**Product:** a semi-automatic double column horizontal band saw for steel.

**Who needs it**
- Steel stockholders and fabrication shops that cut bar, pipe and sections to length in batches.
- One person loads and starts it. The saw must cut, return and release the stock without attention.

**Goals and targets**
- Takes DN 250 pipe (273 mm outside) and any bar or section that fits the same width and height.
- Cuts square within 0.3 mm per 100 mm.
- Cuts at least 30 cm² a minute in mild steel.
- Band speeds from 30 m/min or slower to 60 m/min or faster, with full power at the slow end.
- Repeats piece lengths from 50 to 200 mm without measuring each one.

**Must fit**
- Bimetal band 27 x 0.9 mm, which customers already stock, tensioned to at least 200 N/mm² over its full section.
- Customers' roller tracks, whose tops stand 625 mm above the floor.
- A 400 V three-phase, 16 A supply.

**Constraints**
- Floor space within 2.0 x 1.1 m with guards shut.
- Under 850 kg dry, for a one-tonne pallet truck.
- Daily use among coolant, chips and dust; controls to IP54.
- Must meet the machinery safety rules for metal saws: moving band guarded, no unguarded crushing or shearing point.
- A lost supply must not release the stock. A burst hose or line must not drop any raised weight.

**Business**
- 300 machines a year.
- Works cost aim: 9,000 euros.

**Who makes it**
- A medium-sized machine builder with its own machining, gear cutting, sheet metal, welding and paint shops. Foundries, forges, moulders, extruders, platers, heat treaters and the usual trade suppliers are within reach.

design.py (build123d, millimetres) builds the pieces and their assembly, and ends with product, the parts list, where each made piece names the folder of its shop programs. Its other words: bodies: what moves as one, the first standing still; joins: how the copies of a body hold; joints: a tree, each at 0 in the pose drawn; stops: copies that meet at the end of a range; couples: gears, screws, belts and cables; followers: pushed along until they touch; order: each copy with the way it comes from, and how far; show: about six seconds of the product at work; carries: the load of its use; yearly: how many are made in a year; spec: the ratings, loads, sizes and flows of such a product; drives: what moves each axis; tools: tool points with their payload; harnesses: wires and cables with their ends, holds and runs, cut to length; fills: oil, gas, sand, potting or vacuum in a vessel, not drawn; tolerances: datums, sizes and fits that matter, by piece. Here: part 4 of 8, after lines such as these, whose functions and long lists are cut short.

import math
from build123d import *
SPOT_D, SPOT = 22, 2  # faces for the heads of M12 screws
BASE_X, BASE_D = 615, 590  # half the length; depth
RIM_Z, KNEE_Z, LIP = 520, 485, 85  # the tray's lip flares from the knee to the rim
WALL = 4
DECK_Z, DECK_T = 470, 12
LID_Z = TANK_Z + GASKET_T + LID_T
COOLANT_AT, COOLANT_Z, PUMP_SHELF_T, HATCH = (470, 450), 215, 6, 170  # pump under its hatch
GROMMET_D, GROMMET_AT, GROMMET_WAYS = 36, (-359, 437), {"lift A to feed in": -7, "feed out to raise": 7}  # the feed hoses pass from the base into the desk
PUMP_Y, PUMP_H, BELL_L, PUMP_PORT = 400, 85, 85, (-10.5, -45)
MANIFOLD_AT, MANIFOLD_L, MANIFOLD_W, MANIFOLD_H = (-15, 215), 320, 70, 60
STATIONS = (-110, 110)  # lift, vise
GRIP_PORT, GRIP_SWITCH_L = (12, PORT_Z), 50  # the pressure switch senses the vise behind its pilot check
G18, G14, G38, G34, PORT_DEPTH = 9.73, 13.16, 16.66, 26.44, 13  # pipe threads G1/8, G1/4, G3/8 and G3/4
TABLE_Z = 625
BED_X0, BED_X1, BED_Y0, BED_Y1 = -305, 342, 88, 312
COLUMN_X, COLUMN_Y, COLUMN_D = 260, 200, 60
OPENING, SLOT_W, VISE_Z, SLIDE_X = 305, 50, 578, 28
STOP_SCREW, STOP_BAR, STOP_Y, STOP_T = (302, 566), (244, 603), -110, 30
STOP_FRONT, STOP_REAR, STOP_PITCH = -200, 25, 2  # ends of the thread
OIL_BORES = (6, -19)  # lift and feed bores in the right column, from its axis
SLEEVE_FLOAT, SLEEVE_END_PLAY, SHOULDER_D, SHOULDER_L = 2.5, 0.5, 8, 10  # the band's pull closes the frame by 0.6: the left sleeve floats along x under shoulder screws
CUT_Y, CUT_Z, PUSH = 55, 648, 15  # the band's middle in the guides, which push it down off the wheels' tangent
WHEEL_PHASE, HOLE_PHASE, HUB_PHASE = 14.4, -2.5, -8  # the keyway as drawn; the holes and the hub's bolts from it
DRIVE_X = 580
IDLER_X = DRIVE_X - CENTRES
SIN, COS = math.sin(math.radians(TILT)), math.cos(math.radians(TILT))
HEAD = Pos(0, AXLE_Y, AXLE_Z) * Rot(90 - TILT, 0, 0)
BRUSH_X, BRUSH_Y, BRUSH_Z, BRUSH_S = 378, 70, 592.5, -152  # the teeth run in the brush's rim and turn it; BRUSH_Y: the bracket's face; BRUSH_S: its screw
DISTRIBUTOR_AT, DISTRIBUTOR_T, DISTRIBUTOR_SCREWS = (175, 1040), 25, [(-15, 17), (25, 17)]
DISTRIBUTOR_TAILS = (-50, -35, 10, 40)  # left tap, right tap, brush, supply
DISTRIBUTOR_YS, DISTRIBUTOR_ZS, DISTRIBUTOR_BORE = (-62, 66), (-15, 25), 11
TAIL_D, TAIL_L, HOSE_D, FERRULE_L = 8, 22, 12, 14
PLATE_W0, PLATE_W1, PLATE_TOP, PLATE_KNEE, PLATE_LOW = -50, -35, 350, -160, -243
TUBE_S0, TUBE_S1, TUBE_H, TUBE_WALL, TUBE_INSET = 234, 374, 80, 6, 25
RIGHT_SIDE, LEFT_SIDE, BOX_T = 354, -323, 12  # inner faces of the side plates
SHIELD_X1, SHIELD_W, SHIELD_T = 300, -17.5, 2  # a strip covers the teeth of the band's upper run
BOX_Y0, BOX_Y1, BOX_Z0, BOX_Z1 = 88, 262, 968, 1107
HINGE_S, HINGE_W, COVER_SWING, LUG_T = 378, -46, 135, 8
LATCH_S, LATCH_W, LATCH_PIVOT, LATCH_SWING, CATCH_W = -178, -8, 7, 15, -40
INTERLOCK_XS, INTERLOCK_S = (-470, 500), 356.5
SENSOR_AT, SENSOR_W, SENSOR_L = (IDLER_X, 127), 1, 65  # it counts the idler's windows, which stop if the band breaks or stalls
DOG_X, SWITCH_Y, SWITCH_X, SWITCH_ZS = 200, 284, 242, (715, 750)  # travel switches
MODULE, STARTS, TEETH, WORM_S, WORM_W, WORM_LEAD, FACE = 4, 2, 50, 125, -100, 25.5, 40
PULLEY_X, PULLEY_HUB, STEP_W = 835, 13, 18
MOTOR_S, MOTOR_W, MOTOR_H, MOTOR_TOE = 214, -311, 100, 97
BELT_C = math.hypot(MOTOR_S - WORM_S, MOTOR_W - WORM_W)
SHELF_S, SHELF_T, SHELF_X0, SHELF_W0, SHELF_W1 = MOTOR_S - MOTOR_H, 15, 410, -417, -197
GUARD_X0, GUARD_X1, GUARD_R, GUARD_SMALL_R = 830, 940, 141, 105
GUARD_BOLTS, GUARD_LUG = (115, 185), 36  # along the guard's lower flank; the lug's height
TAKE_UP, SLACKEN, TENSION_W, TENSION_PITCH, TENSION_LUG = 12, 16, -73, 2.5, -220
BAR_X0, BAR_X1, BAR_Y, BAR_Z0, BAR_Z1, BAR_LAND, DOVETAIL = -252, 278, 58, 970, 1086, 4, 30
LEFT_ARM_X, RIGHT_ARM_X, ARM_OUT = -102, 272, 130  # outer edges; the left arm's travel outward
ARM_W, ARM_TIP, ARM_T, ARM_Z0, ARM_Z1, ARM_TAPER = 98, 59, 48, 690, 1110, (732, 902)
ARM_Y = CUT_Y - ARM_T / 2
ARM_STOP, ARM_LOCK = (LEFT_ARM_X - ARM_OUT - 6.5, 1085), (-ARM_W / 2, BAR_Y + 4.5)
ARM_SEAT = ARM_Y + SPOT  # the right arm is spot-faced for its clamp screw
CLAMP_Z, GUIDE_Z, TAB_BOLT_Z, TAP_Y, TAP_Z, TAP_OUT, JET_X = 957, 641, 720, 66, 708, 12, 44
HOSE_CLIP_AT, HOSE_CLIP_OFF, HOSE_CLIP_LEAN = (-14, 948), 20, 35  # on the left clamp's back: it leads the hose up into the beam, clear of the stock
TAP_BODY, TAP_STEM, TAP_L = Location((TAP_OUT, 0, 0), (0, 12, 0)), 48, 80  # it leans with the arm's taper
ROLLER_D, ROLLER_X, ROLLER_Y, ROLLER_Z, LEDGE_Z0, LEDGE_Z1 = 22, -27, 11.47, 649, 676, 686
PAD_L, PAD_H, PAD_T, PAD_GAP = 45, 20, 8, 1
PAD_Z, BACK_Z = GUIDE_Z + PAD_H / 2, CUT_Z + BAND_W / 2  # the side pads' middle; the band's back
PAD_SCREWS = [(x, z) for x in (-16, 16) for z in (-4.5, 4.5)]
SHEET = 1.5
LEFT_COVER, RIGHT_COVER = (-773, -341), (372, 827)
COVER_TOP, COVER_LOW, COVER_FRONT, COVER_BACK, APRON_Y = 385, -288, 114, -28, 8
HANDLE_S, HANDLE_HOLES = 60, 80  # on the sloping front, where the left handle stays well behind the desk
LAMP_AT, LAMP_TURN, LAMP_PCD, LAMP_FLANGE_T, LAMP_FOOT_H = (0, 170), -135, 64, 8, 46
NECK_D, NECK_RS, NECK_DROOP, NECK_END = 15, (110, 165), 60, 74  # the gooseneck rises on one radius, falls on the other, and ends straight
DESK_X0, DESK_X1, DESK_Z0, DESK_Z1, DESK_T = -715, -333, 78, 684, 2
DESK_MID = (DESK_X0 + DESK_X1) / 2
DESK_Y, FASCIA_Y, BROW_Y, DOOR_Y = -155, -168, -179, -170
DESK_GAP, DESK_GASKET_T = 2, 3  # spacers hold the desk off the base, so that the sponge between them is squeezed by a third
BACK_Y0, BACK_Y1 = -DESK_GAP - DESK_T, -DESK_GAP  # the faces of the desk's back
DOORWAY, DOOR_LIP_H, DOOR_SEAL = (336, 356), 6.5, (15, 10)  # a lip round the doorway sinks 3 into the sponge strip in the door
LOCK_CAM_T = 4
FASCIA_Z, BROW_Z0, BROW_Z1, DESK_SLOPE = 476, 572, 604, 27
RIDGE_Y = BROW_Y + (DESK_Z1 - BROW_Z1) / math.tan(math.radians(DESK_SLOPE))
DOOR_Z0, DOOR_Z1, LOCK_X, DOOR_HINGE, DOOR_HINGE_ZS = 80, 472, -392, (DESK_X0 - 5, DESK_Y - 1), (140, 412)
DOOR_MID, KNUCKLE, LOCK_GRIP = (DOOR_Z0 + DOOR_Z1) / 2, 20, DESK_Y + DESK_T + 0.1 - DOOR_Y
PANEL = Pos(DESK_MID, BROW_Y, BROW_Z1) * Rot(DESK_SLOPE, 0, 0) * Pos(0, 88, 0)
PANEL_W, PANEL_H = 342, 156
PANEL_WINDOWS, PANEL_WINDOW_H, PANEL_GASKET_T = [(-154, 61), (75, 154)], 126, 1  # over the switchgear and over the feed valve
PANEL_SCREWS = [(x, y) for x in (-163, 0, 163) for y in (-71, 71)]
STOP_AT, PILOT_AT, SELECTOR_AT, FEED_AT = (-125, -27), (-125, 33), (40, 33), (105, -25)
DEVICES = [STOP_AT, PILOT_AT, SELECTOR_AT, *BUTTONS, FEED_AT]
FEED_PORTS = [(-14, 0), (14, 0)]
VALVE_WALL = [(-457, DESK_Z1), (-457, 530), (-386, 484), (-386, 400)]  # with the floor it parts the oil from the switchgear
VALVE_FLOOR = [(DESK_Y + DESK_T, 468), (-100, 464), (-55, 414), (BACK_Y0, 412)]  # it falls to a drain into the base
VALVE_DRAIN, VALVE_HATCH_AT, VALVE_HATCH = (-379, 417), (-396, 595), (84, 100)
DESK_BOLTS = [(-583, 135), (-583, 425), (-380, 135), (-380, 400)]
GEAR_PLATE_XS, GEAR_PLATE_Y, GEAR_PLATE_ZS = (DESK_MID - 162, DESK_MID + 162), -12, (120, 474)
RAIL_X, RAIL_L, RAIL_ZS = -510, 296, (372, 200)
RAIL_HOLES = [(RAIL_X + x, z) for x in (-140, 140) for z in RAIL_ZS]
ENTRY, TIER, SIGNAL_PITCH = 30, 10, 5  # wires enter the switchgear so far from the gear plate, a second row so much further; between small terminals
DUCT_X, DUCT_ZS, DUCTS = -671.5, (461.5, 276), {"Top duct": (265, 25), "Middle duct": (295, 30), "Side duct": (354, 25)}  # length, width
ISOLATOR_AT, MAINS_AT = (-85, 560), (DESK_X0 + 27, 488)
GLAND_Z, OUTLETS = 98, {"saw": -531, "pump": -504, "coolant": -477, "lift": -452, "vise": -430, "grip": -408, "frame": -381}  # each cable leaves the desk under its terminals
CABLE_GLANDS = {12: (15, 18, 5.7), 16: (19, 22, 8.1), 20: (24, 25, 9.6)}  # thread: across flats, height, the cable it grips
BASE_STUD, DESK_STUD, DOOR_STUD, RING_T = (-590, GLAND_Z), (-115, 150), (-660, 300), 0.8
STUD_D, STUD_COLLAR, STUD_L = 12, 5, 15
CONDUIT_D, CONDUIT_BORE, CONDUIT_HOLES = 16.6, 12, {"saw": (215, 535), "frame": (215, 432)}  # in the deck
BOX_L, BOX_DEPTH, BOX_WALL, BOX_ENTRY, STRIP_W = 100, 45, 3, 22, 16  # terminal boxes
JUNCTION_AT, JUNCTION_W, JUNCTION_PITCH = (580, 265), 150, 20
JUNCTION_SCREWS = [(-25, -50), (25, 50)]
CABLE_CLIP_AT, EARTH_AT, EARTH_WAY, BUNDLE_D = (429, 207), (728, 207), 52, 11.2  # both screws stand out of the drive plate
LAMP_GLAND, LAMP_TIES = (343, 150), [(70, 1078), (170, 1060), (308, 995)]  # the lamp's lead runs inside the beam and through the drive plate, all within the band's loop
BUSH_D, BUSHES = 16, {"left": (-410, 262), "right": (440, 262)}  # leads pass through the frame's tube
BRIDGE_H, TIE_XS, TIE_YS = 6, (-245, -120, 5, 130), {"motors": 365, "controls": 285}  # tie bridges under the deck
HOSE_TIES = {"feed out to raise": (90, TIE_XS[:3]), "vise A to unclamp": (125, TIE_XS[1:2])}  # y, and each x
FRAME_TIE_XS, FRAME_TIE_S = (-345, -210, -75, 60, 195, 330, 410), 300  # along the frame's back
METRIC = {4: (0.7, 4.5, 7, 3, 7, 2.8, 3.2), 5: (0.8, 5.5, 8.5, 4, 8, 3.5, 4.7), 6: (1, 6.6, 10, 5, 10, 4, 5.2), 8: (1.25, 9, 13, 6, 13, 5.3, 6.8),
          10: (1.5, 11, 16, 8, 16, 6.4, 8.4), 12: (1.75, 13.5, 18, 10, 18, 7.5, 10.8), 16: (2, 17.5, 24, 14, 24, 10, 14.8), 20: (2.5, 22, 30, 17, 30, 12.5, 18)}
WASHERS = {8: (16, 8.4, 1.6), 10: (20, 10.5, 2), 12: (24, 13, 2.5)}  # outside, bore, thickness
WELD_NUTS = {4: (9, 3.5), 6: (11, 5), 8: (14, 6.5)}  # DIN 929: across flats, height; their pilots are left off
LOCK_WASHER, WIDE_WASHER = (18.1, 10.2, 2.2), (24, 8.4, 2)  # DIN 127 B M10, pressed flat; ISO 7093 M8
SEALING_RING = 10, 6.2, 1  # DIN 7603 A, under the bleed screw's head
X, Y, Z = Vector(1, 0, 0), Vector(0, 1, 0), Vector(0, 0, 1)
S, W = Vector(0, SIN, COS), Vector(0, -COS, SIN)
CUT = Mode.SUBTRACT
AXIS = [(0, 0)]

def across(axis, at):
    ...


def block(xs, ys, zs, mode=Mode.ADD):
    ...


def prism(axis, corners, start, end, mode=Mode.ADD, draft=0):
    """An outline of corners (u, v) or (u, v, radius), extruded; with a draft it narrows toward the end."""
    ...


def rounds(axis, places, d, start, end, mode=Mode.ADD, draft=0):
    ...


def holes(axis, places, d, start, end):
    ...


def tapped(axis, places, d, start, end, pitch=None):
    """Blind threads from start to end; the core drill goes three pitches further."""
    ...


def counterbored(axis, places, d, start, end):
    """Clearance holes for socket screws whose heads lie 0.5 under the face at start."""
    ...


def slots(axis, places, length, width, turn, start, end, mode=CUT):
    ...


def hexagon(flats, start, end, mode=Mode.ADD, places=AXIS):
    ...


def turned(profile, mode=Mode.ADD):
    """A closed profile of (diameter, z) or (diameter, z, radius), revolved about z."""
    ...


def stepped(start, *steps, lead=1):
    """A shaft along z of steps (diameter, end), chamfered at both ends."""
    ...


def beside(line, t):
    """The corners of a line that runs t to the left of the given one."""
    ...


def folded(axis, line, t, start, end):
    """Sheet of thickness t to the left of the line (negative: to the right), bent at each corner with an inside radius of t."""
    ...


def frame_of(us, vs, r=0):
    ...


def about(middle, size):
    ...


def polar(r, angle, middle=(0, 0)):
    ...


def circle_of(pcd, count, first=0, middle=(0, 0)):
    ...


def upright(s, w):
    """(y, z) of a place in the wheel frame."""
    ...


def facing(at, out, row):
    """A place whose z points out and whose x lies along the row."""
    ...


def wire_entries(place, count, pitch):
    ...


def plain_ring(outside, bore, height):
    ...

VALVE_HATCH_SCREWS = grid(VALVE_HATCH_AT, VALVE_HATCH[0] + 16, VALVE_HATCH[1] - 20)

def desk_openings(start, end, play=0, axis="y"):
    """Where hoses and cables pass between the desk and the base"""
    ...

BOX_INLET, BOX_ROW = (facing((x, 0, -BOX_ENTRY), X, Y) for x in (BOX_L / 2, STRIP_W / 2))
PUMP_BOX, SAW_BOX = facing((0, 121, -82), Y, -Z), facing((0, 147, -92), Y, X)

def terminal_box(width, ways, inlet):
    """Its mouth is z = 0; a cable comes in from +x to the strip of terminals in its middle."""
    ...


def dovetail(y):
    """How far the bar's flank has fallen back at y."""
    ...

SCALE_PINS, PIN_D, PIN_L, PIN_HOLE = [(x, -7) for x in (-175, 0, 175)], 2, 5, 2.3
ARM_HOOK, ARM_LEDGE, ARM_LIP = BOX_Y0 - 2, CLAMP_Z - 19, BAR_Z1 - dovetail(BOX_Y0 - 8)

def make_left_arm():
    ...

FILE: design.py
def make_right_arm():
    left = make_left_arm()
    with BuildPart() as arm:
        add(left)
        mirror(about=Plane.YZ, mode=Mode.REPLACE)
        holes("y", [(-ARM_W / 2, CLAMP_Z)], SPOT_D, ARM_Y, ARM_SEAT)
        holes("z", [ARM_LOCK], 8, BAR_Z1 - BAR_LAND, ARM_Z1)  # this arm stays at the fixed jaw, locked by a set screw
    return arm.part


CLAMP_L, CLAMP_HEEL, CLAMP_STEP = 80, ARM_LEDGE + 0.5, 6


def make_arm_clamp():
    front = BAR_Y + CLAMP_STEP
    with BuildPart() as clamp:  # its wedge draws the arm onto the dovetail
        prism("x", [(BAR_Y, CLAMP_HEEL), (ARM_HOOK, CLAMP_HEEL), *((y, BAR_Z0 + dovetail(min(y, BOX_Y0 - 8))) for y in (ARM_HOOK, BOX_Y0 - 8, front)),
                    (front, CLAMP_HEEL + CLAMP_STEP), (BAR_Y, CLAMP_HEEL + CLAMP_STEP)], *about(0, CLAMP_L))
        holes("y", [(0, CLAMP_Z)], 12, BAR_Y, ARM_HOOK)
        tapped("y", [HOSE_CLIP_AT], 6, ARM_HOOK, ARM_HOOK - 10)
    return clamp.part


def make_clamp_knob():
    with BuildPart() as knob:
        turned([(0, -50), (12, -50), (12, 0), (28, 0), (28, 20, 4), (68, 26, 6), (68, 44, 8), (30, 46), (28, 43), (0, 43)])
    return knob.part


TAB_T, TAB, TAB_SLOT = 10, [(-18, ARM_Z0), (-18, TAB_BOLT_Z + 20, 8), (18, TAB_BOLT_Z + 20, 8), (18, ARM_Z0)], (20, 11)
LEDGE = [(ARM_TIP, -ARM_T / 2), (ROLLER_X - 13, -ARM_T / 2, 5), (ROLLER_X - 13, ARM_T / 2, 5), (ARM_TIP, ARM_T / 2)]
HEAD_PAD_SCREWS, ROLLER_HOLES = [(ARM_TIP / 2 + x, PAD_Z + z) for x, z in PAD_SCREWS], [(ROLLER_X, y) for y in (-ROLLER_Y, ROLLER_Y)]


def make_guide_head():
    """From the arm's outer edge at x = 0 and the band's plane at y = 0."""
    wide = about(0, ARM_T)
    with BuildPart() as head:
        prism("y", [(0, GUIDE_Z, 3), (ARM_TIP, GUIDE_Z, 3), (ARM_TIP, ARM_Z0), (-TAB_T, ARM_Z0), (-TAB_T, LEDGE_Z0), (0, LEDGE_Z0)], *wide)
        prism("z", LEDGE, LEDGE_Z0, LEDGE_Z1)
        prism("x", TAB, -TAB_T, 0)
        slots("x", [(0, TAB_BOLT_Z)], *TAB_SLOT, 90, -TAB_T, 0)
        block((0, ARM_TIP), about(0, 2 * PAD_T + PAD_GAP), (GUIDE_Z, BACK_Z + 0.5), CUT)
        holes("z", [(ARM_TIP / 2, 0)], 16, BACK_Z, BACK_Z + 6)
        holes("z", ROLLER_HOLES, 8.4, LEDGE_Z0, LEDGE_Z1)
        for y in wide:
            counterbored("y", HEAD_PAD_SCREWS, 4, y, 0)
            holes("y", [(ARM_TIP / 2, PAD_Z)], 6, y, 0)
        slots("z", [(JET_X, 0)], 2 * (TAP_Y - CUT_Y) + 5, 5, 90, ARM_Z0 - 3, ARM_Z0)  # coolant, from either side, to a jet over the band's back
        holes("z", [(JET_X, 0)], 4, BACK_Z, ARM_Z0)
    return head.part


def make_side_pad():
    with BuildPart() as pad:  # as sold, a carbide face brazed on a tapped steel back
        block(about(0, PAD_L), (PAD_GAP / 2, PAD_GAP / 2 + PAD_T), about(0, PAD_H))
        holes("y", PAD_SCREWS, 4, 2, PAD_T + 1)
    return pad.part


def make_back_pad():
    with BuildPart() as pad:
        stepped(0, (16, 6), lead=0.5)
    return pad.part


def make_roller():
    return plain_ring(ROLLER_D, 12.6, 7)

def make_roller_race():
    return plain_ring(12.5, 8, 7)


def make_spacer():
    return plain_ring(12, 8.4, 20)


def make_clip_spacer():
    return plain_ring(12, 6.4, HOSE_CLIP_OFF)


def make_tap():
    """An elbow that screws into x = 0, with the valve and a hose tail standing on it."""
    with BuildPart() as body:
        stepped(-8, (15, 12), (13, 22), (17, 58), (12, 62), (TAIL_D, TAP_L))
        rounds("y", [(0, TAP_STEM)], 12, -11, 0)
        holes("y", [(0, TAP_STEM)], 6.1, -11, -4)
        holes("y", [(0, TAP_STEM)], 8.1, -6, -4)
        holes("z", AXIS, 5, -3, TAP_L)
    with BuildPart() as tap:
        rounds("x", AXIS, G18, -7, 0)
        rounds("x", AXIS, 12, 0, 8)
        with Locations(TAP_BODY):
            add(body.part)
        holes("x", AXIS, 4.5, -7, TAP_OUT)
    return tap.part


def make_tap_handle():
    with BuildPart() as handle:
        rounds("y", [(0, TAP_STEM)], 6, -13, -4)
        rounds("y", [(0, TAP_STEM)], 8, -6, -4)
        slots("y", [(0, TAP_STEM + 12)], 36, 10, 90, -15, -11, Mode.ADD)
    return handle.part


# Covers and lamp

CREASE_S = (APRON_Y - upright(0, COVER_FRONT)[0]) / SIN
APRON_W = (upright(COVER_LOW, 0)[0] - APRON_Y) / COS
COVER_LINE = [(COVER_TOP, COVER_BACK), (COVER_TOP, COVER_FRONT), (CREASE_S, COVER_FRONT), (COVER_LOW, APRON_W), (COVER_LOW, COVER_BACK)]


def cover_sheet(width):
    with BuildPart() as cover:
        folded("x", COVER_LINE, SHEET, *about(0, width))
        holes("z", [(x, HANDLE_S) for x in about(0, HANDLE_HOLES)], METRIC[6][1], COVER_FRONT - SHEET, COVER_FRONT)
    return cover.part


def make_left_cover():
    return cover_sheet(LEFT_COVER[1] - LEFT_COVER[0])


def make_right_cover():
    return cover_sheet(RIGHT_COVER[1] - RIGHT_COVER[0])


def make_cover_end():
    line = beside(COVER_LINE, SHEET)
    with BuildPart() as end:
        prism("x", [line[0], *[(*p, SHEET) for p in line[1:-1]], line[-1]], 0, SHEET)
    return end.part


def make_cover_cheek():
    top, front = COVER_TOP - SHEET, COVER_FRONT - SHEET
    with BuildPart() as cheek:  # the inner side, cut round tube, band and wheel
        prism("x", [(top, 50), (top, front, SHEET), (-122, front), (-112, COVER_BACK), (-92, COVER_BACK), (-89, 30, 6), (TUBE_S0 - 17, 30, 4), (TUBE_S0 - 17, 50, 4)], 0, SHEET)
    return cheek.part


def make_cover_lug():
    wall = COVER_TOP - SHEET - HINGE_S
    with BuildPart() as lug:  # about the hinge's axis
        prism("x", [(wall, 66), (wall, 16), (10, 10), (10, -10, 8), (-10, -10, 8), (-10, 8, 4), (-2, 13), (-2, 66)], 1, 1 + LUG_T)
        holes("x", AXIS, 8.2, 1, 1 + LUG_T)
    return lug.part


def make_shoulder_screw():
    with BuildPart() as screw:
        stepped(-9, (6, 0), (SHOULDER_D, SHOULDER_L), (13, 15.5), lead=0.5)
        hexagon(4, 12, 15.5, CUT)
    return screw.part


def make_handle():
    half = HANDLE_HOLES / 2
    with BuildPart() as handle:
        prism("y", [(-half - 8, 0), (-half + 7, 0), (-half + 7, 19, 5), (half - 7, 19, 5), (half - 7, 0), (half + 8, 0), (half + 8, 27, 9), (-half - 8, 27, 9)], -8, 8)
        rounds("z", [(-half, 0), (half, 0)], 19, 0, 5)
        holes("z", [(-half, 0), (half, 0)], 6, 0, 13)
    return handle.part


def make_latch_base():
    with BuildPart() as base:
        block((-26, 10), about(0, 18), (0, 1.5))
        for ys in ((-9, -7), (7, 9)):
            prism("y", [(-8, 0), (8, 0), (5, 12, 3), (-5, 12, 3)], *ys)
        rounds("y", [(0, LATCH_PIVOT)], 3, -9, 9)
    return base.part


def make_latch_hook():
    reach = LATCH_W - CATCH_W + LUG_T / 2  # to the catch's rear face
    with BuildPart() as hook:
        prism("y", [(-22, 7.2), (-5, 4), (5, 4), (12, 6.5), (reach, 6.5), (reach, 2), (reach + 2, 2), (reach + 4, 9.5), (8, 11), (-20, 15, 2), (-24, 10)], -6.9, 6.9)
        holes("y", [(0, LATCH_PIVOT)], 3.1, -7, 7)
    return hook.part


NECK_KNEE = polar(NECK_RS[1], 90 - NECK_DROOP, (NECK_RS[0], LAMP_FOOT_H + NECK_RS[0] - NECK_RS[1]))
NECK_TIP = polar(NECK_END, -NECK_DROOP, NECK_KNEE)
LAMP_HEAD = Location((NECK_TIP[0], 0, NECK_TIP[1]), (0, 90 + NECK_DROOP, 0))
LAMP_SCREWS = circle_of(LAMP_PCD, 4, 45)


def make_lamp():
    with BuildPart() as shade:
        turned([(0, -8), (19, -8), (19, 0), (46, 0, 5), (48, 33), (62, 35, 2), (64, 88), (58, 88), (58, 80), (0, 80)])
        block((21, 26), about(0, 9), (10, 24))  # rocker switch
    with BuildPart() as lamp:
        turned([(0, 0), (78, 0), (78, LAMP_FLANGE_T, 2), (62, LAMP_FLANGE_T), (62, 38, 20), (19, 38), (19, LAMP_FOOT_H), (0, LAMP_FOOT_H)])
        holes("z", LAMP_SCREWS, METRIC[5][1], 0, LAMP_FLANGE_T)
        holes("z", LAMP_SCREWS, 16, LAMP_FLANGE_T, LAMP_FOOT_H)  # flutes in the dome
        with BuildLine(Plane.XZ) as neck:
            rise = JernArc((0, LAMP_FOOT_H), (0, 1), NECK_RS[0], -90)
            TangentArc(rise @ 1, NECK_KNEE, tangent=rise % 1)
            Line(NECK_KNEE, NECK_TIP)
        with BuildSketch(across("z", LAMP_FOOT_H)):
            Circle(NECK_D / 2)
        sweep(path=neck.wire())
        with Locations(LAMP_HEAD):
            add(shade.part)
    return lamp.part


def make_lamp_lens():
    with BuildPart() as lens:
        rounds("z", AXIS, 58, 80, 83)
    return lens.part


# Control desk

DESK_INNER = DESK_X0 + DESK_T, DESK_X1 - DESK_T
DESK_TOP_LINE = [(BACK_Y1, DESK_Z1), (RIDGE_Y, DESK_Z1), (BROW_Y, BROW_Z1), (BROW_Y, BROW_Z0), (BROW_Y + 16, BROW_Z0)]


def desk_side():
    prism("x", [(BACK_Y1, DESK_Z0), (BACK_Y1, DESK_Z1), (RIDGE_Y, DESK_Z1, 4), (BROW_Y, BROW_Z1, 4), (BROW_Y, BROW_Z0, 4), (FASCIA_Y, BROW_Z0), (FASCIA_Y, FASCIA_Z, 4), (DESK_Y, FASCIA_Z), (DESK_Y, DESK_Z0)], 0, DESK_T)


def make_desk_right_side():
    with BuildPart() as side:
        desk_side()
    return side.part


def make_desk_left_side():
    with BuildPart() as side:
        desk_side()
        holes("x", [ISOLATOR_AT], 22.3, 0, DESK_T)
    return side.part


def make_desk_back():
    span = BACK_Y0, BACK_Y1
    with BuildPart() as back:  # with the floor
        folded("x", [(DESK_Y + DESK_T, DESK_Z0), (BACK_Y1, DESK_Z0), (BACK_Y1, DESK_Z1 - DESK_T)], DESK_T, *DESK_INNER)
        holes("y", DESK_BOLTS, 9, *span)
        desk_openings(*span, 0.5)
        holes("y", [MAINS_AT], 20.5, *span)
        holes("y", [BASE_STUD], STUD_D + 2, *span)
        prism("y", frame_of(*map(about, VALVE_HATCH_AT, VALVE_HATCH), 6), *span, CUT)
        holes("y", VALVE_HATCH_SCREWS, METRIC[4][1], *span)
    return back.part


def make_desk_gasket():
    """Drawn flat, with the machine's z along y. It seals the desk's lap on the base all round, and each opening in it"""
    span, (left, *_, right) = (0, DESK_GASKET_T), sorted(x for x, _ in DESK_BOLTS)
    with BuildPart() as gasket:
        prism("z", frame_of((-BASE_X, DESK_X1), (DESK_Z0 + DESK_T, RIM_Z), 4), *span)
        prism("z", frame_of((left + 18, right - 18), (GLAND_Z + 20, RIM_Z - 20), 10), *span, CUT)
        holes("z", DESK_BOLTS, 16, *span)
        holes("z", [BASE_STUD], STUD_D, *span)
        desk_openings(*span, axis="z")
    return gasket.part


def make_desk_spacer():
    return plain_ring(16, 8.4, DESK_GAP)


def make_desk_top():
    with BuildPart() as top:
        folded("x", DESK_TOP_LINE, DESK_T, *DESK_INNER)
        with BuildSketch(Plane(PANEL)):
            for x0, x1 in PANEL_WINDOWS:
                with Locations(((x0 + x1) / 2, 0)):
                    RectangleRounded(x1 - x0, PANEL_WINDOW_H, 5)
            with Locations(*PANEL_SCREWS):
                Circle(METRIC[4][1] / 2)
        extrude(amount=-DESK_T, mode=CUT)
    return top.part


def make_panel_gasket():
    with BuildPart() as gasket:
        prism("z", frame_of(about(0, PANEL_W), about(0, PANEL_H), 5), 0, PANEL_GASKET_T)
        for xs in PANEL_WINDOWS:
            prism("z", frame_of(xs, about(0, PANEL_WINDOW_H), 5), 0, PANEL_GASKET_T, CUT)
        holes("z", PANEL_SCREWS, METRIC[4][1], 0, PANEL_GASKET_T)
    return gasket.part


def make_valve_wall():
    """Cut to the desk's inside and seam-welded to it"""
    _, ridge, brow, chin, lip = beside(DESK_TOP_LINE, DESK_T)
    fascia, sill = FASCIA_Y + DESK_T, FASCIA_Z + DESK_T
    front = [lip, (lip[0], BROW_Z0 - 2), (fascia, BROW_Z0 - 2), (fascia, sill, 3), (DESK_Y + 4, sill), (DESK_Y + 4, FASCIA_Z - 2)]
    with BuildPart() as wall:
        folded("y", VALVE_WALL, SHEET, BROW_Y, 0)
        prism("x", [(BACK_Y0, ridge[1]), (*ridge, 3), (*brow, 3), (*chin, 3), *front, *VALVE_FLOOR], *DESK_INNER, Mode.INTERSECT)
    return wall.part


def make_valve_floor():
    (front, top), *middle, (back, low) = VALVE_FLOOR
    with BuildPart() as floor:
        folded("x", [(front, top), *middle, (back - 0.1, low)], SHEET, VALVE_WALL[-1][0] + SHEET, DESK_INNER[1])
    return floor.part


VALVE_HATCH_EDGE = frame_of(about(VALVE_HATCH_AT[0], VALVE_HATCH[0] + 32), about(VALVE_HATCH_AT[1], VALVE_HATCH[1] + 20), 6)


def make_valve_hatch():
    with BuildPart() as hatch:
        prism("y", VALVE_HATCH_EDGE, 0, SHEET)
        holes("y", VALVE_HATCH_SCREWS, METRIC[4][1], 0, SHEET)
    return hatch.part


def make_valve_gasket():
    with BuildPart() as gasket:  # under the valve hatch, drawn flat
        prism("z", VALVE_HATCH_EDGE, 0, PANEL_GASKET_T)
        prism("z", frame_of(*map(about, VALVE_HATCH_AT, VALVE_HATCH), 6), 0, PANEL_GASKET_T, CUT)
        holes("z", VALVE_HATCH_SCREWS, METRIC[4][1], 0, PANEL_GASKET_T)
    return gasket.part


def make_desk_fascia():
    with BuildPart() as fascia:
        folded("x", [(FASCIA_Y, BROW_Z0), (FASCIA_Y, FASCIA_Z), (DESK_Y + 4, FASCIA_Z)], DESK_T, *DESK_INNER)
    return fascia.part


def make_door_frame():
    with BuildPart() as jamb:
        block(DESK_INNER, (DESK_Y, DESK_Y + DESK_T), (DESK_Z0, FASCIA_Z))
        prism("y", frame_of(*map(about, (DESK_MID, DOOR_MID), DOORWAY), 6), DESK_Y, DESK_Y + DESK_T, CUT)
    return jamb.part


def make_desk_door():
    edge, relief = DESK_Y - 2, 2 * SHEET + 0.5
    with BuildPart() as door:
        folded("z", [(DESK_X0, edge), (DESK_X0, DOOR_Y), (DESK_X1, DOOR_Y), (DESK_X1, edge)], SHEET, DOOR_Z0 + relief, DOOR_Z1 - relief)
        folded("x", [(edge, DOOR_Z1), (DOOR_Y, DOOR_Z1), (DOOR_Y, DOOR_Z0), (edge, DOOR_Z0)], SHEET, DESK_X0 + relief, DESK_X1 - relief)
        for z in DOOR_HINGE_ZS:
            block((DESK_X0, DESK_X0 + SHEET), (DESK_Y - 7, DESK_Y), (z - KNUCKLE - 1, z), CUT)  # clears the desk's knuckle
        holes("y", [(LOCK_X, DOOR_MID)], 19.2, DOOR_Y, DOOR_Y + SHEET)
    return door.part


def make_door_lip():
    """Half of the gutter round the doorway, about the doorway's middle; welded tight to the frame and to the other half"""
    x, z = (size / 2 for size in DOORWAY)
    with BuildPart() as lip:
        folded("y", [(-x, z), (-x, -z), (x + DESK_T, -z)], -DESK_T, -DOOR_LIP_H, 0)
    return lip.part


def make_door_seal():
    """On the door's flat inner face, so that the door's corners and hinge notches lie outside it"""
    width, t = DOOR_SEAL
    with BuildPart() as seal:
        for more, mode in (DESK_T + width, Mode.ADD), (DESK_T - width, CUT):
            block(about(DESK_MID, DOORWAY[0] + more), (DOOR_Y + SHEET, DOOR_Y + SHEET + t), about(DOOR_MID, DOORWAY[1] + more), mode)
    return seal.part


def make_grommet():
    waist = GROMMET_D + 2  # its hole squeezes it onto the hoses
    with BuildPart() as grommet:
        turned([(0, BACK_Y0 - 2), (41, BACK_Y0 - 2, 1), (41, BACK_Y0), (waist, BACK_Y0), (waist, WALL), (41, WALL), (41, WALL + 2, 1), (0, WALL + 2)])
        holes("z", [(x, 0) for x in GROMMET_WAYS.values()], HOSE_D, BACK_Y0 - 2, WALL + 2)
    return grommet.part


def knuckle(bore):
    with BuildPart() as half:
        rounds("z", AXIS, 10, 0, KNUCKLE)
        block((3, 5), (-11, 0), (0, KNUCKLE))  # the leaf that is welded on
        holes("z", AXIS, bore, 0, KNUCKLE)
    return half.part


def make_desk_knuckle():
    return knuckle(6)


def make_door_knuckle():
    return knuckle(6.2)


def make_door_pin():
    with BuildPart() as pin:
        stepped(-KNUCKLE, (6, KNUCKLE + 0.2), (9, KNUCKLE + 3))
    return pin.part


def make_lock_barrel():
    with BuildPart() as barrel:
        turned([(13.1, -16), (19, -16), (19, 0), (26, 0), (23, 5), (13.1, 5)])
    return barrel.part


def make_lock_plug():
    with BuildPart() as plug:  # with its key
        rounds("z", AXIS, 13, -LOCK_GRIP, 5)
        block(about(0, 7), about(0, 7), (-LOCK_GRIP - LOCK_CAM_T, -LOCK_GRIP))
        prism("x", [(-4, 5), (4, 5), (4, 10), (11, 14, 4), (11, 32, 8), (-11, 32, 8), (-11, 14, 4), (-4, 10)], -1, 1)
        holes("x", [(0, 26)], 5, -1, 1)
    return plug.part


def make_lock_cam():
    back, middle, length, width, ramp = -LOCK_GRIP - LOCK_CAM_T, (19, 0), 62, 24, 8
    with BuildPart() as cam:  # with its screw
        slots("z", [middle], length, width, 0, back, back + 0.4, Mode.ADD)
        for level, inset in (back + 0.4, 0), (-LOCK_GRIP, 2 * ramp):  # its ramp draws the door onto the seal
            with BuildSketch(Plane.XY.offset(level)), Locations(middle):
                SlotOverall(length - inset, width - inset)
        loft()
        block(about(0, 7), about(0, 7), (back, -LOCK_GRIP), CUT)
        rounds("z", AXIS, 12, back - 3, back)
    return cam.part


def make_spare_key():
    """On its ring, which hangs from the origin."""
    with BuildPart() as key:
        with Locations((0, -12, 0)):
            Torus(12, 0.8)
        prism("x", [(-20, -11, 8), (-20, 11, 8), (-38, 11, 4), (-42, 4), (-72, 4), (-75, 0), (-72, -4), (-42, -4), (-38, -11, 4)], -1, 1)
    return key.part


def panel_nut(d, outside):
    with BuildPart() as nut:
        hexagon(outside, -4, 0)
        holes("z", AXIS, d, -4, 0)
    return nut.part


def make_lock_barrel_nut():
    return panel_nut(19, 22)


def make_device_nut():
    return panel_nut(22, 26)


def make_control_panel():
    with BuildPart() as panel:
        prism("z", frame_of(about(0, PANEL_W), about(0, PANEL_H), 4), 0, DESK_T)
        holes("z", PANEL_SCREWS, 4.5, 0, DESK_T)
        holes("z", DEVICES, 22.3, 0, DESK_T)  # 22 mm devices
    return panel.part


DEVICE_ROW = facing((0, 0, -46), -Z, X)


def panel_device(bezel, height, room, terminals=2):
    """A 22 mm device seated on z = 0, with a room of that diameter for its moving part."""
    turned([(0, -46), (21, -46), (21, -16), (22, -16), (22, 0), (bezel, 0), (bezel, height, 1), (room, height), (room, 2), (0, 2)])
    wire_entries(DEVICE_ROW, terminals, SIGNAL_PITCH)


def make_button_body(terminals=2):
    with BuildPart() as body:
        panel_device(29.5, 11, 23, terminals)
    return body.part


def make_button_cap():
    with BuildPart() as cap:
        turned([(0, 2), (22.8, 2), (22.8, 14, 1.5), (0, 14)])
    return cap.part


def make_selector_handle():
    with BuildPart() as handle:
        rounds("z", AXIS, 22.8, 2, 13)
        slots("z", AXIS, 22, 7, 90, 13, 24, Mode.ADD)
    return handle.part


def make_pilot_body():
    with BuildPart() as body:
        panel_device(29, 6, 24)
    return body.part


def make_pilot_lens():
    with BuildPart() as lens:
        turned([(0, 2), (24, 2), (24, 12, 4), (0, 12)])
    return lens.part


def make_stop_body():
    with BuildPart() as body:
        panel_device(29.5, 11, 20, 4)
        rounds("z", AXIS, 52, 0, 1)  # yellow backing
    return body.part


def make_stop_head():
    with BuildPart() as head:
        turned([(0, 7), (19.8, 7), (19.8, 18), (32, 22), (32, 32, 4), (0, 34)])
    return head.part


def make_feed_valve():
    with BuildPart() as valve:
        block(about(0, 60), about(0, 32), (-40, -DESK_T))
        turned([(8.1, -DESK_T), (22, -DESK_T), (22, 10), (8.1, 10)])
        holes("z", FEED_PORTS, G14, -40, -28)
        holes("z", FEED_PORTS, 7, -28, -16)
        holes("x", [(0, -20)], 5, FEED_PORTS[0][0], FEED_PORTS[1][0])
    return valve.part


def make_feed_knob():
    with BuildPart() as knob:
        turned([(0, -DESK_T), (8, -DESK_T), (8, 12), (34, 12), (34, 2), (52, 2), (52, 6), (42, 12), (40, 34, 3), (0, 34)])
        with Locations((0, 0, 25)), PolarLocations(22, 14):
            Cylinder(3, 20, mode=CUT)
        with Locations((0, 0, 4)), PolarLocations(26, 20):
            Box(0.8, 0.6, 4, mode=CUT)  # ticks
    return knob.part


ISOLATOR_ROWS = facing((-29, 0, -27), -X, Z), facing((-19, 0, -52), -Z, Y)


def make_isolator():
    with BuildPart() as body:
        block(about(0, 58), about(0, 58), (-52, -DESK_T))
        turned([(8.1, -DESK_T), (22, -DESK_T), (22, 8), (8.1, 8)])
        for row in ISOLATOR_ROWS:
            wire_entries(row, 4, 8)
    return body.part


def make_isolator_knob():
    with BuildPart() as knob:
        turned([(0, -DESK_T), (8, -DESK_T), (8, 9), (34, 9), (34, 1), (44, 1), (44, 13), (0, 13)])
        slots("z", AXIS, 44, 10, 90, 13, 26, Mode.ADD)
    return knob.part


def make_gear_plate():
    (x0, x1), (z0, z1), span = GEAR_PLATE_XS, GEAR_PLATE_ZS, (GEAR_PLATE_Y, GEAR_PLATE_Y + DESK_T)
    notch_x, notch_z = VALVE_WALL[-1][0] - 4, VALVE_FLOOR[-1][1] - 4
    with BuildPart() as plate:  # carries the switchgear
        prism("y", [(x, z, 4) for x, z in ((x0, z0), (x1, z0), (x1, notch_z), (notch_x, notch_z), (notch_x, z1), (x0, z1))], *span)
        holes("y", DESK_BOLTS, 9, *span)
        holes("y", RAIL_HOLES, METRIC[4][1], *span)
    return plate.part


def make_plate_spacer():
    return plain_ring(16, 8.4, BACK_Y0 - GEAR_PLATE_Y - DESK_T)


def make_din_rail():
    with BuildPart() as rail:  # 35 x 7.5
        line = [(-17.5, 6.5), (-13.5, 6.5), (-13.5, 0), (13.5, 0), (13.5, 6.5), (17.5, 6.5)]
        prism("x", line + beside(line, 1)[::-1], *about(0, RAIL_L))
        holes("z", [(x, 0) for x in (-140, 140)], 4.5, 0, 1)
    return rail.part


def make_rail_device(width, height, depth, nose, shoulder, above, below, tiers=1):
    """Clips over a rail that runs along x with its foot on z = 0; so many terminals a row above and below."""
    with BuildPart() as case:
        block(about(0, width), about(0, height), (2, 7.5 + shoulder))
        block(about(0, width), about(0, nose), (2, 7.5 + depth))
        block(about(0, width), about(0, 34), (2, 7.5), CUT)
        block(about(0, width), about(0, 35.2), (6.4, 7.5), CUT)
        for side, count in (Y, above), (-Y, below):
            for tier in range(tiers if count else 0):
                wire_entries(facing(side * height / 2 + Z * (ENTRY + tier * TIER), side, X), count, width / count)
    return case.part


def make_duct(name):
    """Along x on z = 0, with its cover; fingers are broken out where wires leave it."""
    length, width = DUCTS[name]
    with BuildPart() as duct:
        block((0, length), about(0, width), (0, 2 * ENTRY))
        block((0, length), about(0, width - 3), (2, 2 * ENTRY - 2), CUT)
        with Locations((length / 2, 0, ENTRY)), GridLocations(12.5, 0, int(length / 12.5) - 1, 1):
            Box(8, width, 2 * ENTRY - 16, mode=CUT)
        with Locations(*[(x, side * width / 2, ENTRY) for x, side in DUCT_OUTLETS[name]]):
            Box(24, 4, 2 * ENTRY - 16, mode=CUT)
    return duct.part


def make_cable_gland(d, bore=None):
    """Drawn tight on its cable."""
    flats, height, cable = CABLE_GLANDS[d]
    with BuildPart() as gland:
        turned([(0, -8), (d, -8), (d, height - 6), (flats, height - 6), (flats, height, 2.5), (0, height)])
        for span in (0, 3.5), (6, height - 6):
            hexagon(flats + 0.1, *span)
        holes("z", AXIS, bore or cable, -8, height)
    return gland.part


def make_gland_nut():
    return panel_nut(20, 24)


JUNCTION_CORES = {"lower switch": 2, "upper switch": 2, "lamp": 2, "right": 4, "sensor": 2, "left": 4}
JUNCTION_WAYS = {name: JUNCTION_PITCH * (2.5 - k) for k, name in enumerate(JUNCTION_CORES)}
JUNCTION_INLETS = {name: facing((-BOX_L / 2, y, -BOX_ENTRY), -X, Z) for name, y in JUNCTION_WAYS.items()}
EARTH_OUTLET, EARTH_ROW = (Pos(0, EARTH_WAY) * at for at in (BOX_INLET, BOX_ROW))


def make_junction_box():
    ways = [(y, -BOX_ENTRY) for y in JUNCTION_WAYS.values()]
    with BuildPart() as box:
        add(terminal_box(JUNCTION_W, 10, 20))
        holes("x", ways, 12, -BOX_L / 2, -BOX_L / 4)
        holes("x", [(EARTH_WAY, -BOX_ENTRY)], 12, BOX_L / 2, BOX_L / 4)
        wire_entries(EARTH_ROW, 1, 8)
        holes("z", JUNCTION_SCREWS, 6.6, -BOX_DEPTH, 0)
        for (y, z), cores in zip(ways, JUNCTION_CORES.values()):
            wire_entries(facing((-STRIP_W / 2, y, z), -X, Y), cores, SIGNAL_PITCH)
    return box.part


def make_cable_bush():
    length = TUBE_H + PLATE_W1 - PLATE_W0
    with BuildPart() as bush:
        turned([(BUSH_D - 4, -length, 1), (BUSH_D, -length), (BUSH_D, 0), (BUSH_D + 5, 0), (BUSH_D + 5, 2), (BUSH_D - 4, 2, 1.5)])
    return bush.part


def make_tie_bridge():
    outside, inside = [(14, 0), (14, 1.5), (9.5, 1.5), (9.5, BRIDGE_H, 2)], [(8, 0), (8, BRIDGE_H - 1.5)]
    with BuildPart() as bridge:
        for half, mode in (outside, Mode.ADD), (inside, CUT):
            prism("y", half + [(-x, *rest) for x, *rest in reversed(half)], -4, 4, mode)
    return bridge.part


def make_earth_stud():
    with BuildPart() as stud:
        stepped(0, (STUD_D, STUD_COLLAR), (6, STUD_L), lead=0.5)
    return stud.part


# Standard fasteners. Threads without a lock washer or locking nut take medium threadlocker; those through deck and tanks take thread sealant.

def make_socket_screw(d, length):
    with BuildPart() as screw:
        stepped(-length, (d, 0), (METRIC[d][2], d), lead=0.5)
        hexagon(METRIC[d][3], 0.45 * d, d, CUT)
    return screw.part


def make_hex_bolt(d, length):
    flats, height = METRIC[d][4:6]
    with BuildPart() as bolt:
        hexagon(flats, 0, height)
        turned([(0.95 * flats, height), (1.2 * flats, height), (1.2 * flats, height - 0.07 * flats)], CUT)
        turned([(0, -length), (d - 1.2, -length), (d, 0.6 - length), (d, 0), (0, 0)])
    return bolt.part


def make_button_screw(d, length):
    head, height = {4: 7.6, 6: 10.5}[d], 0.55 * d
    with BuildPart() as screw:
        turned([(0, -length), (d - 1, -length), (d, 0.5 - length), (d, 0), (head, 0), (head, 0.15 * height), (0.8 * head, 0.65 * height), (0.45 * head, height), (0, height)])
        hexagon(0.64 * d, 0.4 * height, height, CUT)
    return screw.part


def make_set_screw(d, length):
    with BuildPart() as screw:
        stepped(-length, (d, 0), lead=0.5)
        hexagon(d / 2, -0.6 * d, 0, CUT)
    return screw.part


def make_weld_nut(d):
    flats, height = WELD_NUTS[d]
    with BuildPart() as nut:
        hexagon(flats, 0, height)
        holes("z", AXIS, d, 0, height)
    return nut.part


def make_nut(d, collar=False):
    flats, _, height = METRIC[d][4:]
    top = height + 0.3 * max(d, 6)
    with BuildPart() as nut:
        hexagon(flats, 0, height)
        if collar:
            turned([(0, height), (0.94 * flats, height), (0.8 * flats, top), (0, top)])
        holes("z", AXIS, d, 0, 2 * d)
    return nut.part


def make_washer(d):
    return plain_ring(*WASHERS[d])


def make_wide_washer():
    return plain_ring(*WIDE_WASHER)


def make_sealing_ring():
    return plain_ring(*SEALING_RING)


def make_lock_washer():
    ring, (outside, _, t) = plain_ring(*LOCK_WASHER), LOCK_WASHER
    with BuildPart() as washer:
        add(ring)
        with Locations(Location((outside / 2, 0, t / 2), (30, 0, 0))):
            Box(outside / 2, 0.5, 4 * t, mode=CUT)
    return washer.part


def make_grooved_pin():
    with BuildPart() as pin:  # ISO 8746, as driven
        turned([(0, -PIN_L), (0.75 * PIN_D, -PIN_L), (PIN_D, 0.6 - PIN_L), (PIN_D, 0), (3.5, 0), (3.5, 1.2, 1.1), (0, 1.2)])
    return pin.part


# Places, bodies and the order of assembly

PLACES, BODIES, JOINS, FASTENERS = {}, {}, [], {}
FITTED = {}  # what wires and hoses end on or are held by: its copy and its place


def fit(piece, places, way, travel, body="base", **words):
    """Gives copies of a piece their places and their body, and returns the step that puts them in from that way."""
    places = places if isinstance(places, list) else [places]
    first = len(PLACES.setdefault(piece, [])) + 1
    names = [f"{piece}-{first + k}" for k in range(len(places))]
    PLACES[piece] += places
    BODIES.setdefault(body, []).extend(names)
    for kind in ("weld", "solder", "press", "crimp", "clamp", "glue", "snap", "linked"):
        if kind in words:
            other = words.pop(kind)
            JOINS.extend([name, other, kind] for name in names)
    return {"put": names, **({"path": way} if isinstance(way, list) else {"from": way, "travel": travel}), **words}


def fit_as(name, piece, place, way, travel, body="base", **words):
    step = fit(piece, place, way, travel, body, **words)
    FITTED[name] = step["put"][0], place
    return step


def together(*steps):
    """The parts of one bought unit go in at one step."""
    return {**steps[0], "put": [name for step in steps for name in step["put"]]}


def unit(parts, place, way, travel, **words):
    return together(*[fit(piece, place, way, travel, body, **(words if k == 0 else {})) for k, (piece, body) in enumerate(parts.items())])


def group(name, steps, way, travel=0):
    return [{"group": name, "steps": steps}, {"put": ["@" + name], **({"path": way} if isinstance(way, list) else {"from": way, "travel": travel})}]


def on_face(side, places, level, frame=Location()):
    """Places on the face at that level which looks to the side "+x", "-y" and so on, each with its z axis pointing out."""
    turn = {"+x": (0, 90, 0), "-x": (0, -90, 0), "+y": (-90, 0, 0), "-y": (90, 0, 0), "+z": (0, 0, 0), "-z": (180, 0, 0)}[side]
    return [frame * Location({"x": (level, u, v), "y": (u, level, v), "z": (u, v, level)}[side[1]], turn) for u, v in places]


def out_of(place):
    return Plane(place).z_dir


def fasten(name, places, body="base", path=None):
    """Standard fasteners, such as "Hex bolt M8x20", put in along their axis or along a path."""
    kind, size = name.rsplit(" ", 1)
    standard = {"Socket screw": "ISO4762", "Hex bolt": "ISO4017", "Button screw": "ISO7380", "Set screw": "ISO4026", "Nut": "ISO4032", "Locking nut": "ISO10511", "Washer": "ISO7089"}[kind]
    FASTENERS[name] = {"bought": f"{standard} {size}", "finish": "zinc steel" if kind == "Washer" else "blackened steel"}
    return fit(name, places, path or out_of(places[0]), int(size.partition("x")[2] or 16) + 2, body)


def weld_nuts(d, places, on):
    return fit(f"Weld nut M{d}", places, out_of(places[0]), 10, weld=on)


def taper_bearing(size, place, way, travel, outer, inner, **words):
    return unit({f"Cup {size}": outer, f"Cone {size}": inner}, place, way, travel, **words)


HERE, OVER = Location(), Rot(180, 0, 0)
ALONG_X = Plane.YZ.location  # z along x, x along y
RIGHT_COLUMN, LEFT_COLUMN = Pos(COLUMN_X, COLUMN_Y), Pos(-COLUMN_X, COLUMN_Y)
LIFT_ROD = RIGHT_COLUMN * Pos(Z=TABLE_Z) * Rot(0, 0, 180)
ROD_PORTS = on_face("-z", [(0, y) for y in OIL_BORES], 0, LIFT_ROD)
DRIVE, IDLER = HEAD * Pos(DRIVE_X, 0), HEAD * Pos(IDLER_X, 0)
DRIVE_HUB, IDLER_HUB = DRIVE * Rot(0, 0, WHEEL_PHASE), IDLER * Rot(0, 0, WHEEL_PHASE)
WORM = DRIVE * Pos(0, WORM_S, WORM_W) * ALONG_X
MOTOR = HEAD * Pos(PULLEY_X, MOTOR_S, MOTOR_W) * Rot(0, 90, 0)
WORM_PULLEY = WORM * Pos(Z=PULLEY_X - DRIVE_X)
GUARD = HEAD * Pos(GUARD_X0, WORM_S, WORM_W) * ALONG_X * Rot(0, 0, math.degrees(math.atan2(MOTOR_W - WORM_W, MOTOR_S - WORM_S)))
GUARD_FLANK = GUARD * Rot(0, 0, math.degrees(math.asin((GUARD_R - GUARD_SMALL_R) / BELT_C))) * Pos(0, -GUARD_R)
GUARD_HOLES = [tuple((HEAD.inverse() * GUARD_FLANK * Pos(x, 13 - GUARD_LUG)).position)[1:] for x in GUARD_BOLTS]
PUMP = Pos(0, PUMP_Y, LID_Z + PUMP_H) * ALONG_X
MANIFOLD = Pos(*MANIFOLD_AT, LID_Z)
GRIP_SWITCH = on_face("+x", [GRIP_PORT], MANIFOLD_L / 2, MANIFOLD)[0]
VISE = Pos(BED_X0, COLUMN_Y, VISE_Z) * ALONG_X
SCREW_AXIS = Pos(STOP_SCREW[0], 0, STOP_SCREW[1]) * Rot(-90, 0, 0)
HANDWHEEL = SCREW_AXIS * Pos(Z=STOP_FRONT) * OVER
TENSION = IDLER * Pos(TENSION_LUG, 0, TENSION_W) * Rot(0, -90, 0)
BAND_SENSOR = HEAD * Pos(*SENSOR_AT, SENSOR_W)
BRUSH = Pos(BRUSH_X, BRUSH_Y, BRUSH_Z) * Rot(90, 0, 0)
LAMP = Pos(*LAMP_AT, BOX_Z1) * Rot(0, 0, LAMP_TURN)
LOCK = Pos(LOCK_X, DOOR_Y, DOOR_MID) * Rot(90, 0, 0)
DOOR_HINGES = [Pos(*DOOR_HINGE, z) for z in DOOR_HINGE_ZS]
ISOLATOR = on_face("-x", [ISOLATOR_AT], DESK_X0)[0]
PANEL_SEAT = PANEL * Pos(Z=PANEL_GASKET_T)
PANEL_FACE = PANEL_SEAT * Pos(Z=DESK_T)
GUIDES = {"left": Pos(LEFT_ARM_X, CUT_Y), "right": Pos(RIGHT_ARM_X, CUT_Y) * Rot(0, 0, 180)}
TAPS = {"left": Pos(LEFT_ARM_X + ARM_TIP, TAP_Y, TAP_Z), "right": Pos(RIGHT_ARM_X - ARM_TIP, TAP_Y, TAP_Z) * Rot(0, 0, 180)}
ROLLERS = {f"{side} roller {k + 1}": GUIDES[side] * Pos(ROLLER_X, y, ROLLER_Z) for side in GUIDES for k, y in enumerate((-ROLLER_Y, ROLLER_Y))}

LATCHES = {"left": HEAD * Pos(LEFT_COVER[0], LATCH_S, LATCH_W) * Rot(0, 90, 0) * OVER, "right": HEAD * Pos(RIGHT_COVER[1], LATCH_S, LATCH_W) * Rot(0, 90, 0)}
SWITCHES = {name: Pos(SWITCH_X, SWITCH_Y, z) * Rot(-90, 0, 90) for name, z in zip(("lower switch", "upper switch"), SWITCH_ZS)}
INTERLOCKS = {side: HEAD * Pos(x, INTERLOCK_S, PLATE_W1 + TUBE_H) for side, x in zip(GUIDES, INTERLOCK_XS)}
FRAME = "saw frame"
OIL_PUMP, FEED = PUMP * Pos(Z=BELL_L) * OVER, PANEL_FACE * Pos(*FEED_AT) * Rot(0, 0, 90)
COOLANT_PUMP = Pos(*COOLANT_AT, COOLANT_Z) * Rot(0, 0, 180)
COOLANT_OUTLET = on_face("+x", [(0, 29)], 70, COOLANT_PUMP)[0]
DISTRIBUTOR = Pos(RIGHT_SIDE, *DISTRIBUTOR_AT)
NIPPLES = [DISTRIBUTOR * (facing((-DISTRIBUTOR_T / 2, y, DISTRIBUTOR_ZS[0]), -Z, X) if k else facing((-DISTRIBUTOR_T, y, 0), -X, Y)) for k, y in enumerate(DISTRIBUTOR_TAILS)]
VALVES = {name: MANIFOLD * Pos(x, 0, MANIFOLD_H + 80) for name, x in zip(("lift", "vise"), STATIONS)}
BOXES = {"pump": PUMP * PUMP_BOX, "saw": MOTOR * SAW_BOX, "frame": on_face("-z", [JUNCTION_AT], PLATE_W0 - BOX_DEPTH, HEAD)[0]}
STUDS = {"base": facing((BASE_STUD[0], 0, BASE_STUD[1]), -Y, -X), "desk": facing((DESK_INNER[0], *DESK_STUD), X, Y), "door": facing((DOOR_STUD[0], DOOR_Y + SHEET, DOOR_STUD[1]), Y, -Z)}


def under_deck(x, y, way=X):
    return facing((x, y, DECK_Z - DECK_T), -Z, way), "Deck-1"


def behind_frame(x, s, way=X):
    w, copy = (PLATE_W0, "Idler plate-1") if x < LEFT_SIDE else (PLATE_W1, "Frame tube-1") if x < SHIELD_X1 else (PLATE_W0, "Drive plate-1")
    return HEAD * facing((x, s, w), -Z, way), copy


BRIDGES = {  # each with the copy that it is welded to
    **{f"{name} {k + 1}": under_deck(x, y) for name, y in TIE_YS.items() for k, x in enumerate(TIE_XS)},
    "controls 5": under_deck(CONDUIT_HOLES["frame"][0], 330, Y),
    **{f"{name} {k + 1}": under_deck(x, y) for name, (y, xs) in HOSE_TIES.items() for k, x in enumerate(xs)},
    "panel": (facing((-620, BACK_Y0, 530), -Y, Z), "Desk back-1"),
    **{f"left {k + 1}": behind_frame(x, FRAME_TIE_S) for k, x in enumerate(FRAME_TIE_XS)},
    "sensor 1": behind_frame(SENSOR_AT[0], 215, Y), "sensor 2": behind_frame(-460, FRAME_TIE_S),
    **{f"lamp {k + 1}": (facing((x, BOX_Y1 - LUG_T, z), -Y, X - Z * k / 2), "Beam rear-1") for k, (x, z) in enumerate(LAMP_TIES)},
    "lamp 4": (facing((RIGHT_SIDE, *upright(LAMP_GLAND[1], 10)), -X, -W), "Right side plate-1"),
    "lamp 5": behind_frame(405, 245),
    "switches 1": (facing((SHELF_X0, *upright(48, -85)), -X, Z), "Shelf arm-1"),
    "switches 2": behind_frame(385, 120, Y),
    **{name: (facing((RIGHT_SIDE, y, z), -X, (0, *polar(1, lean))), "Right side plate-1") for name, y, z, lean in (("right guide", 140, 858, 90), ("brush", 248, 890, 125), ("supply", 272, 907, 125))}}


def port(side, place, level, frame=HERE, toward=None, angled="Banjo"):
    """A hose's fitting and its place: a union, or a banjo or elbow whose hose leaves toward that way."""
    at = on_face(side, [place], level, frame)[0]
    return (angled, Plane(at.position, toward, out_of(at)).location) if toward else ("Union", at)
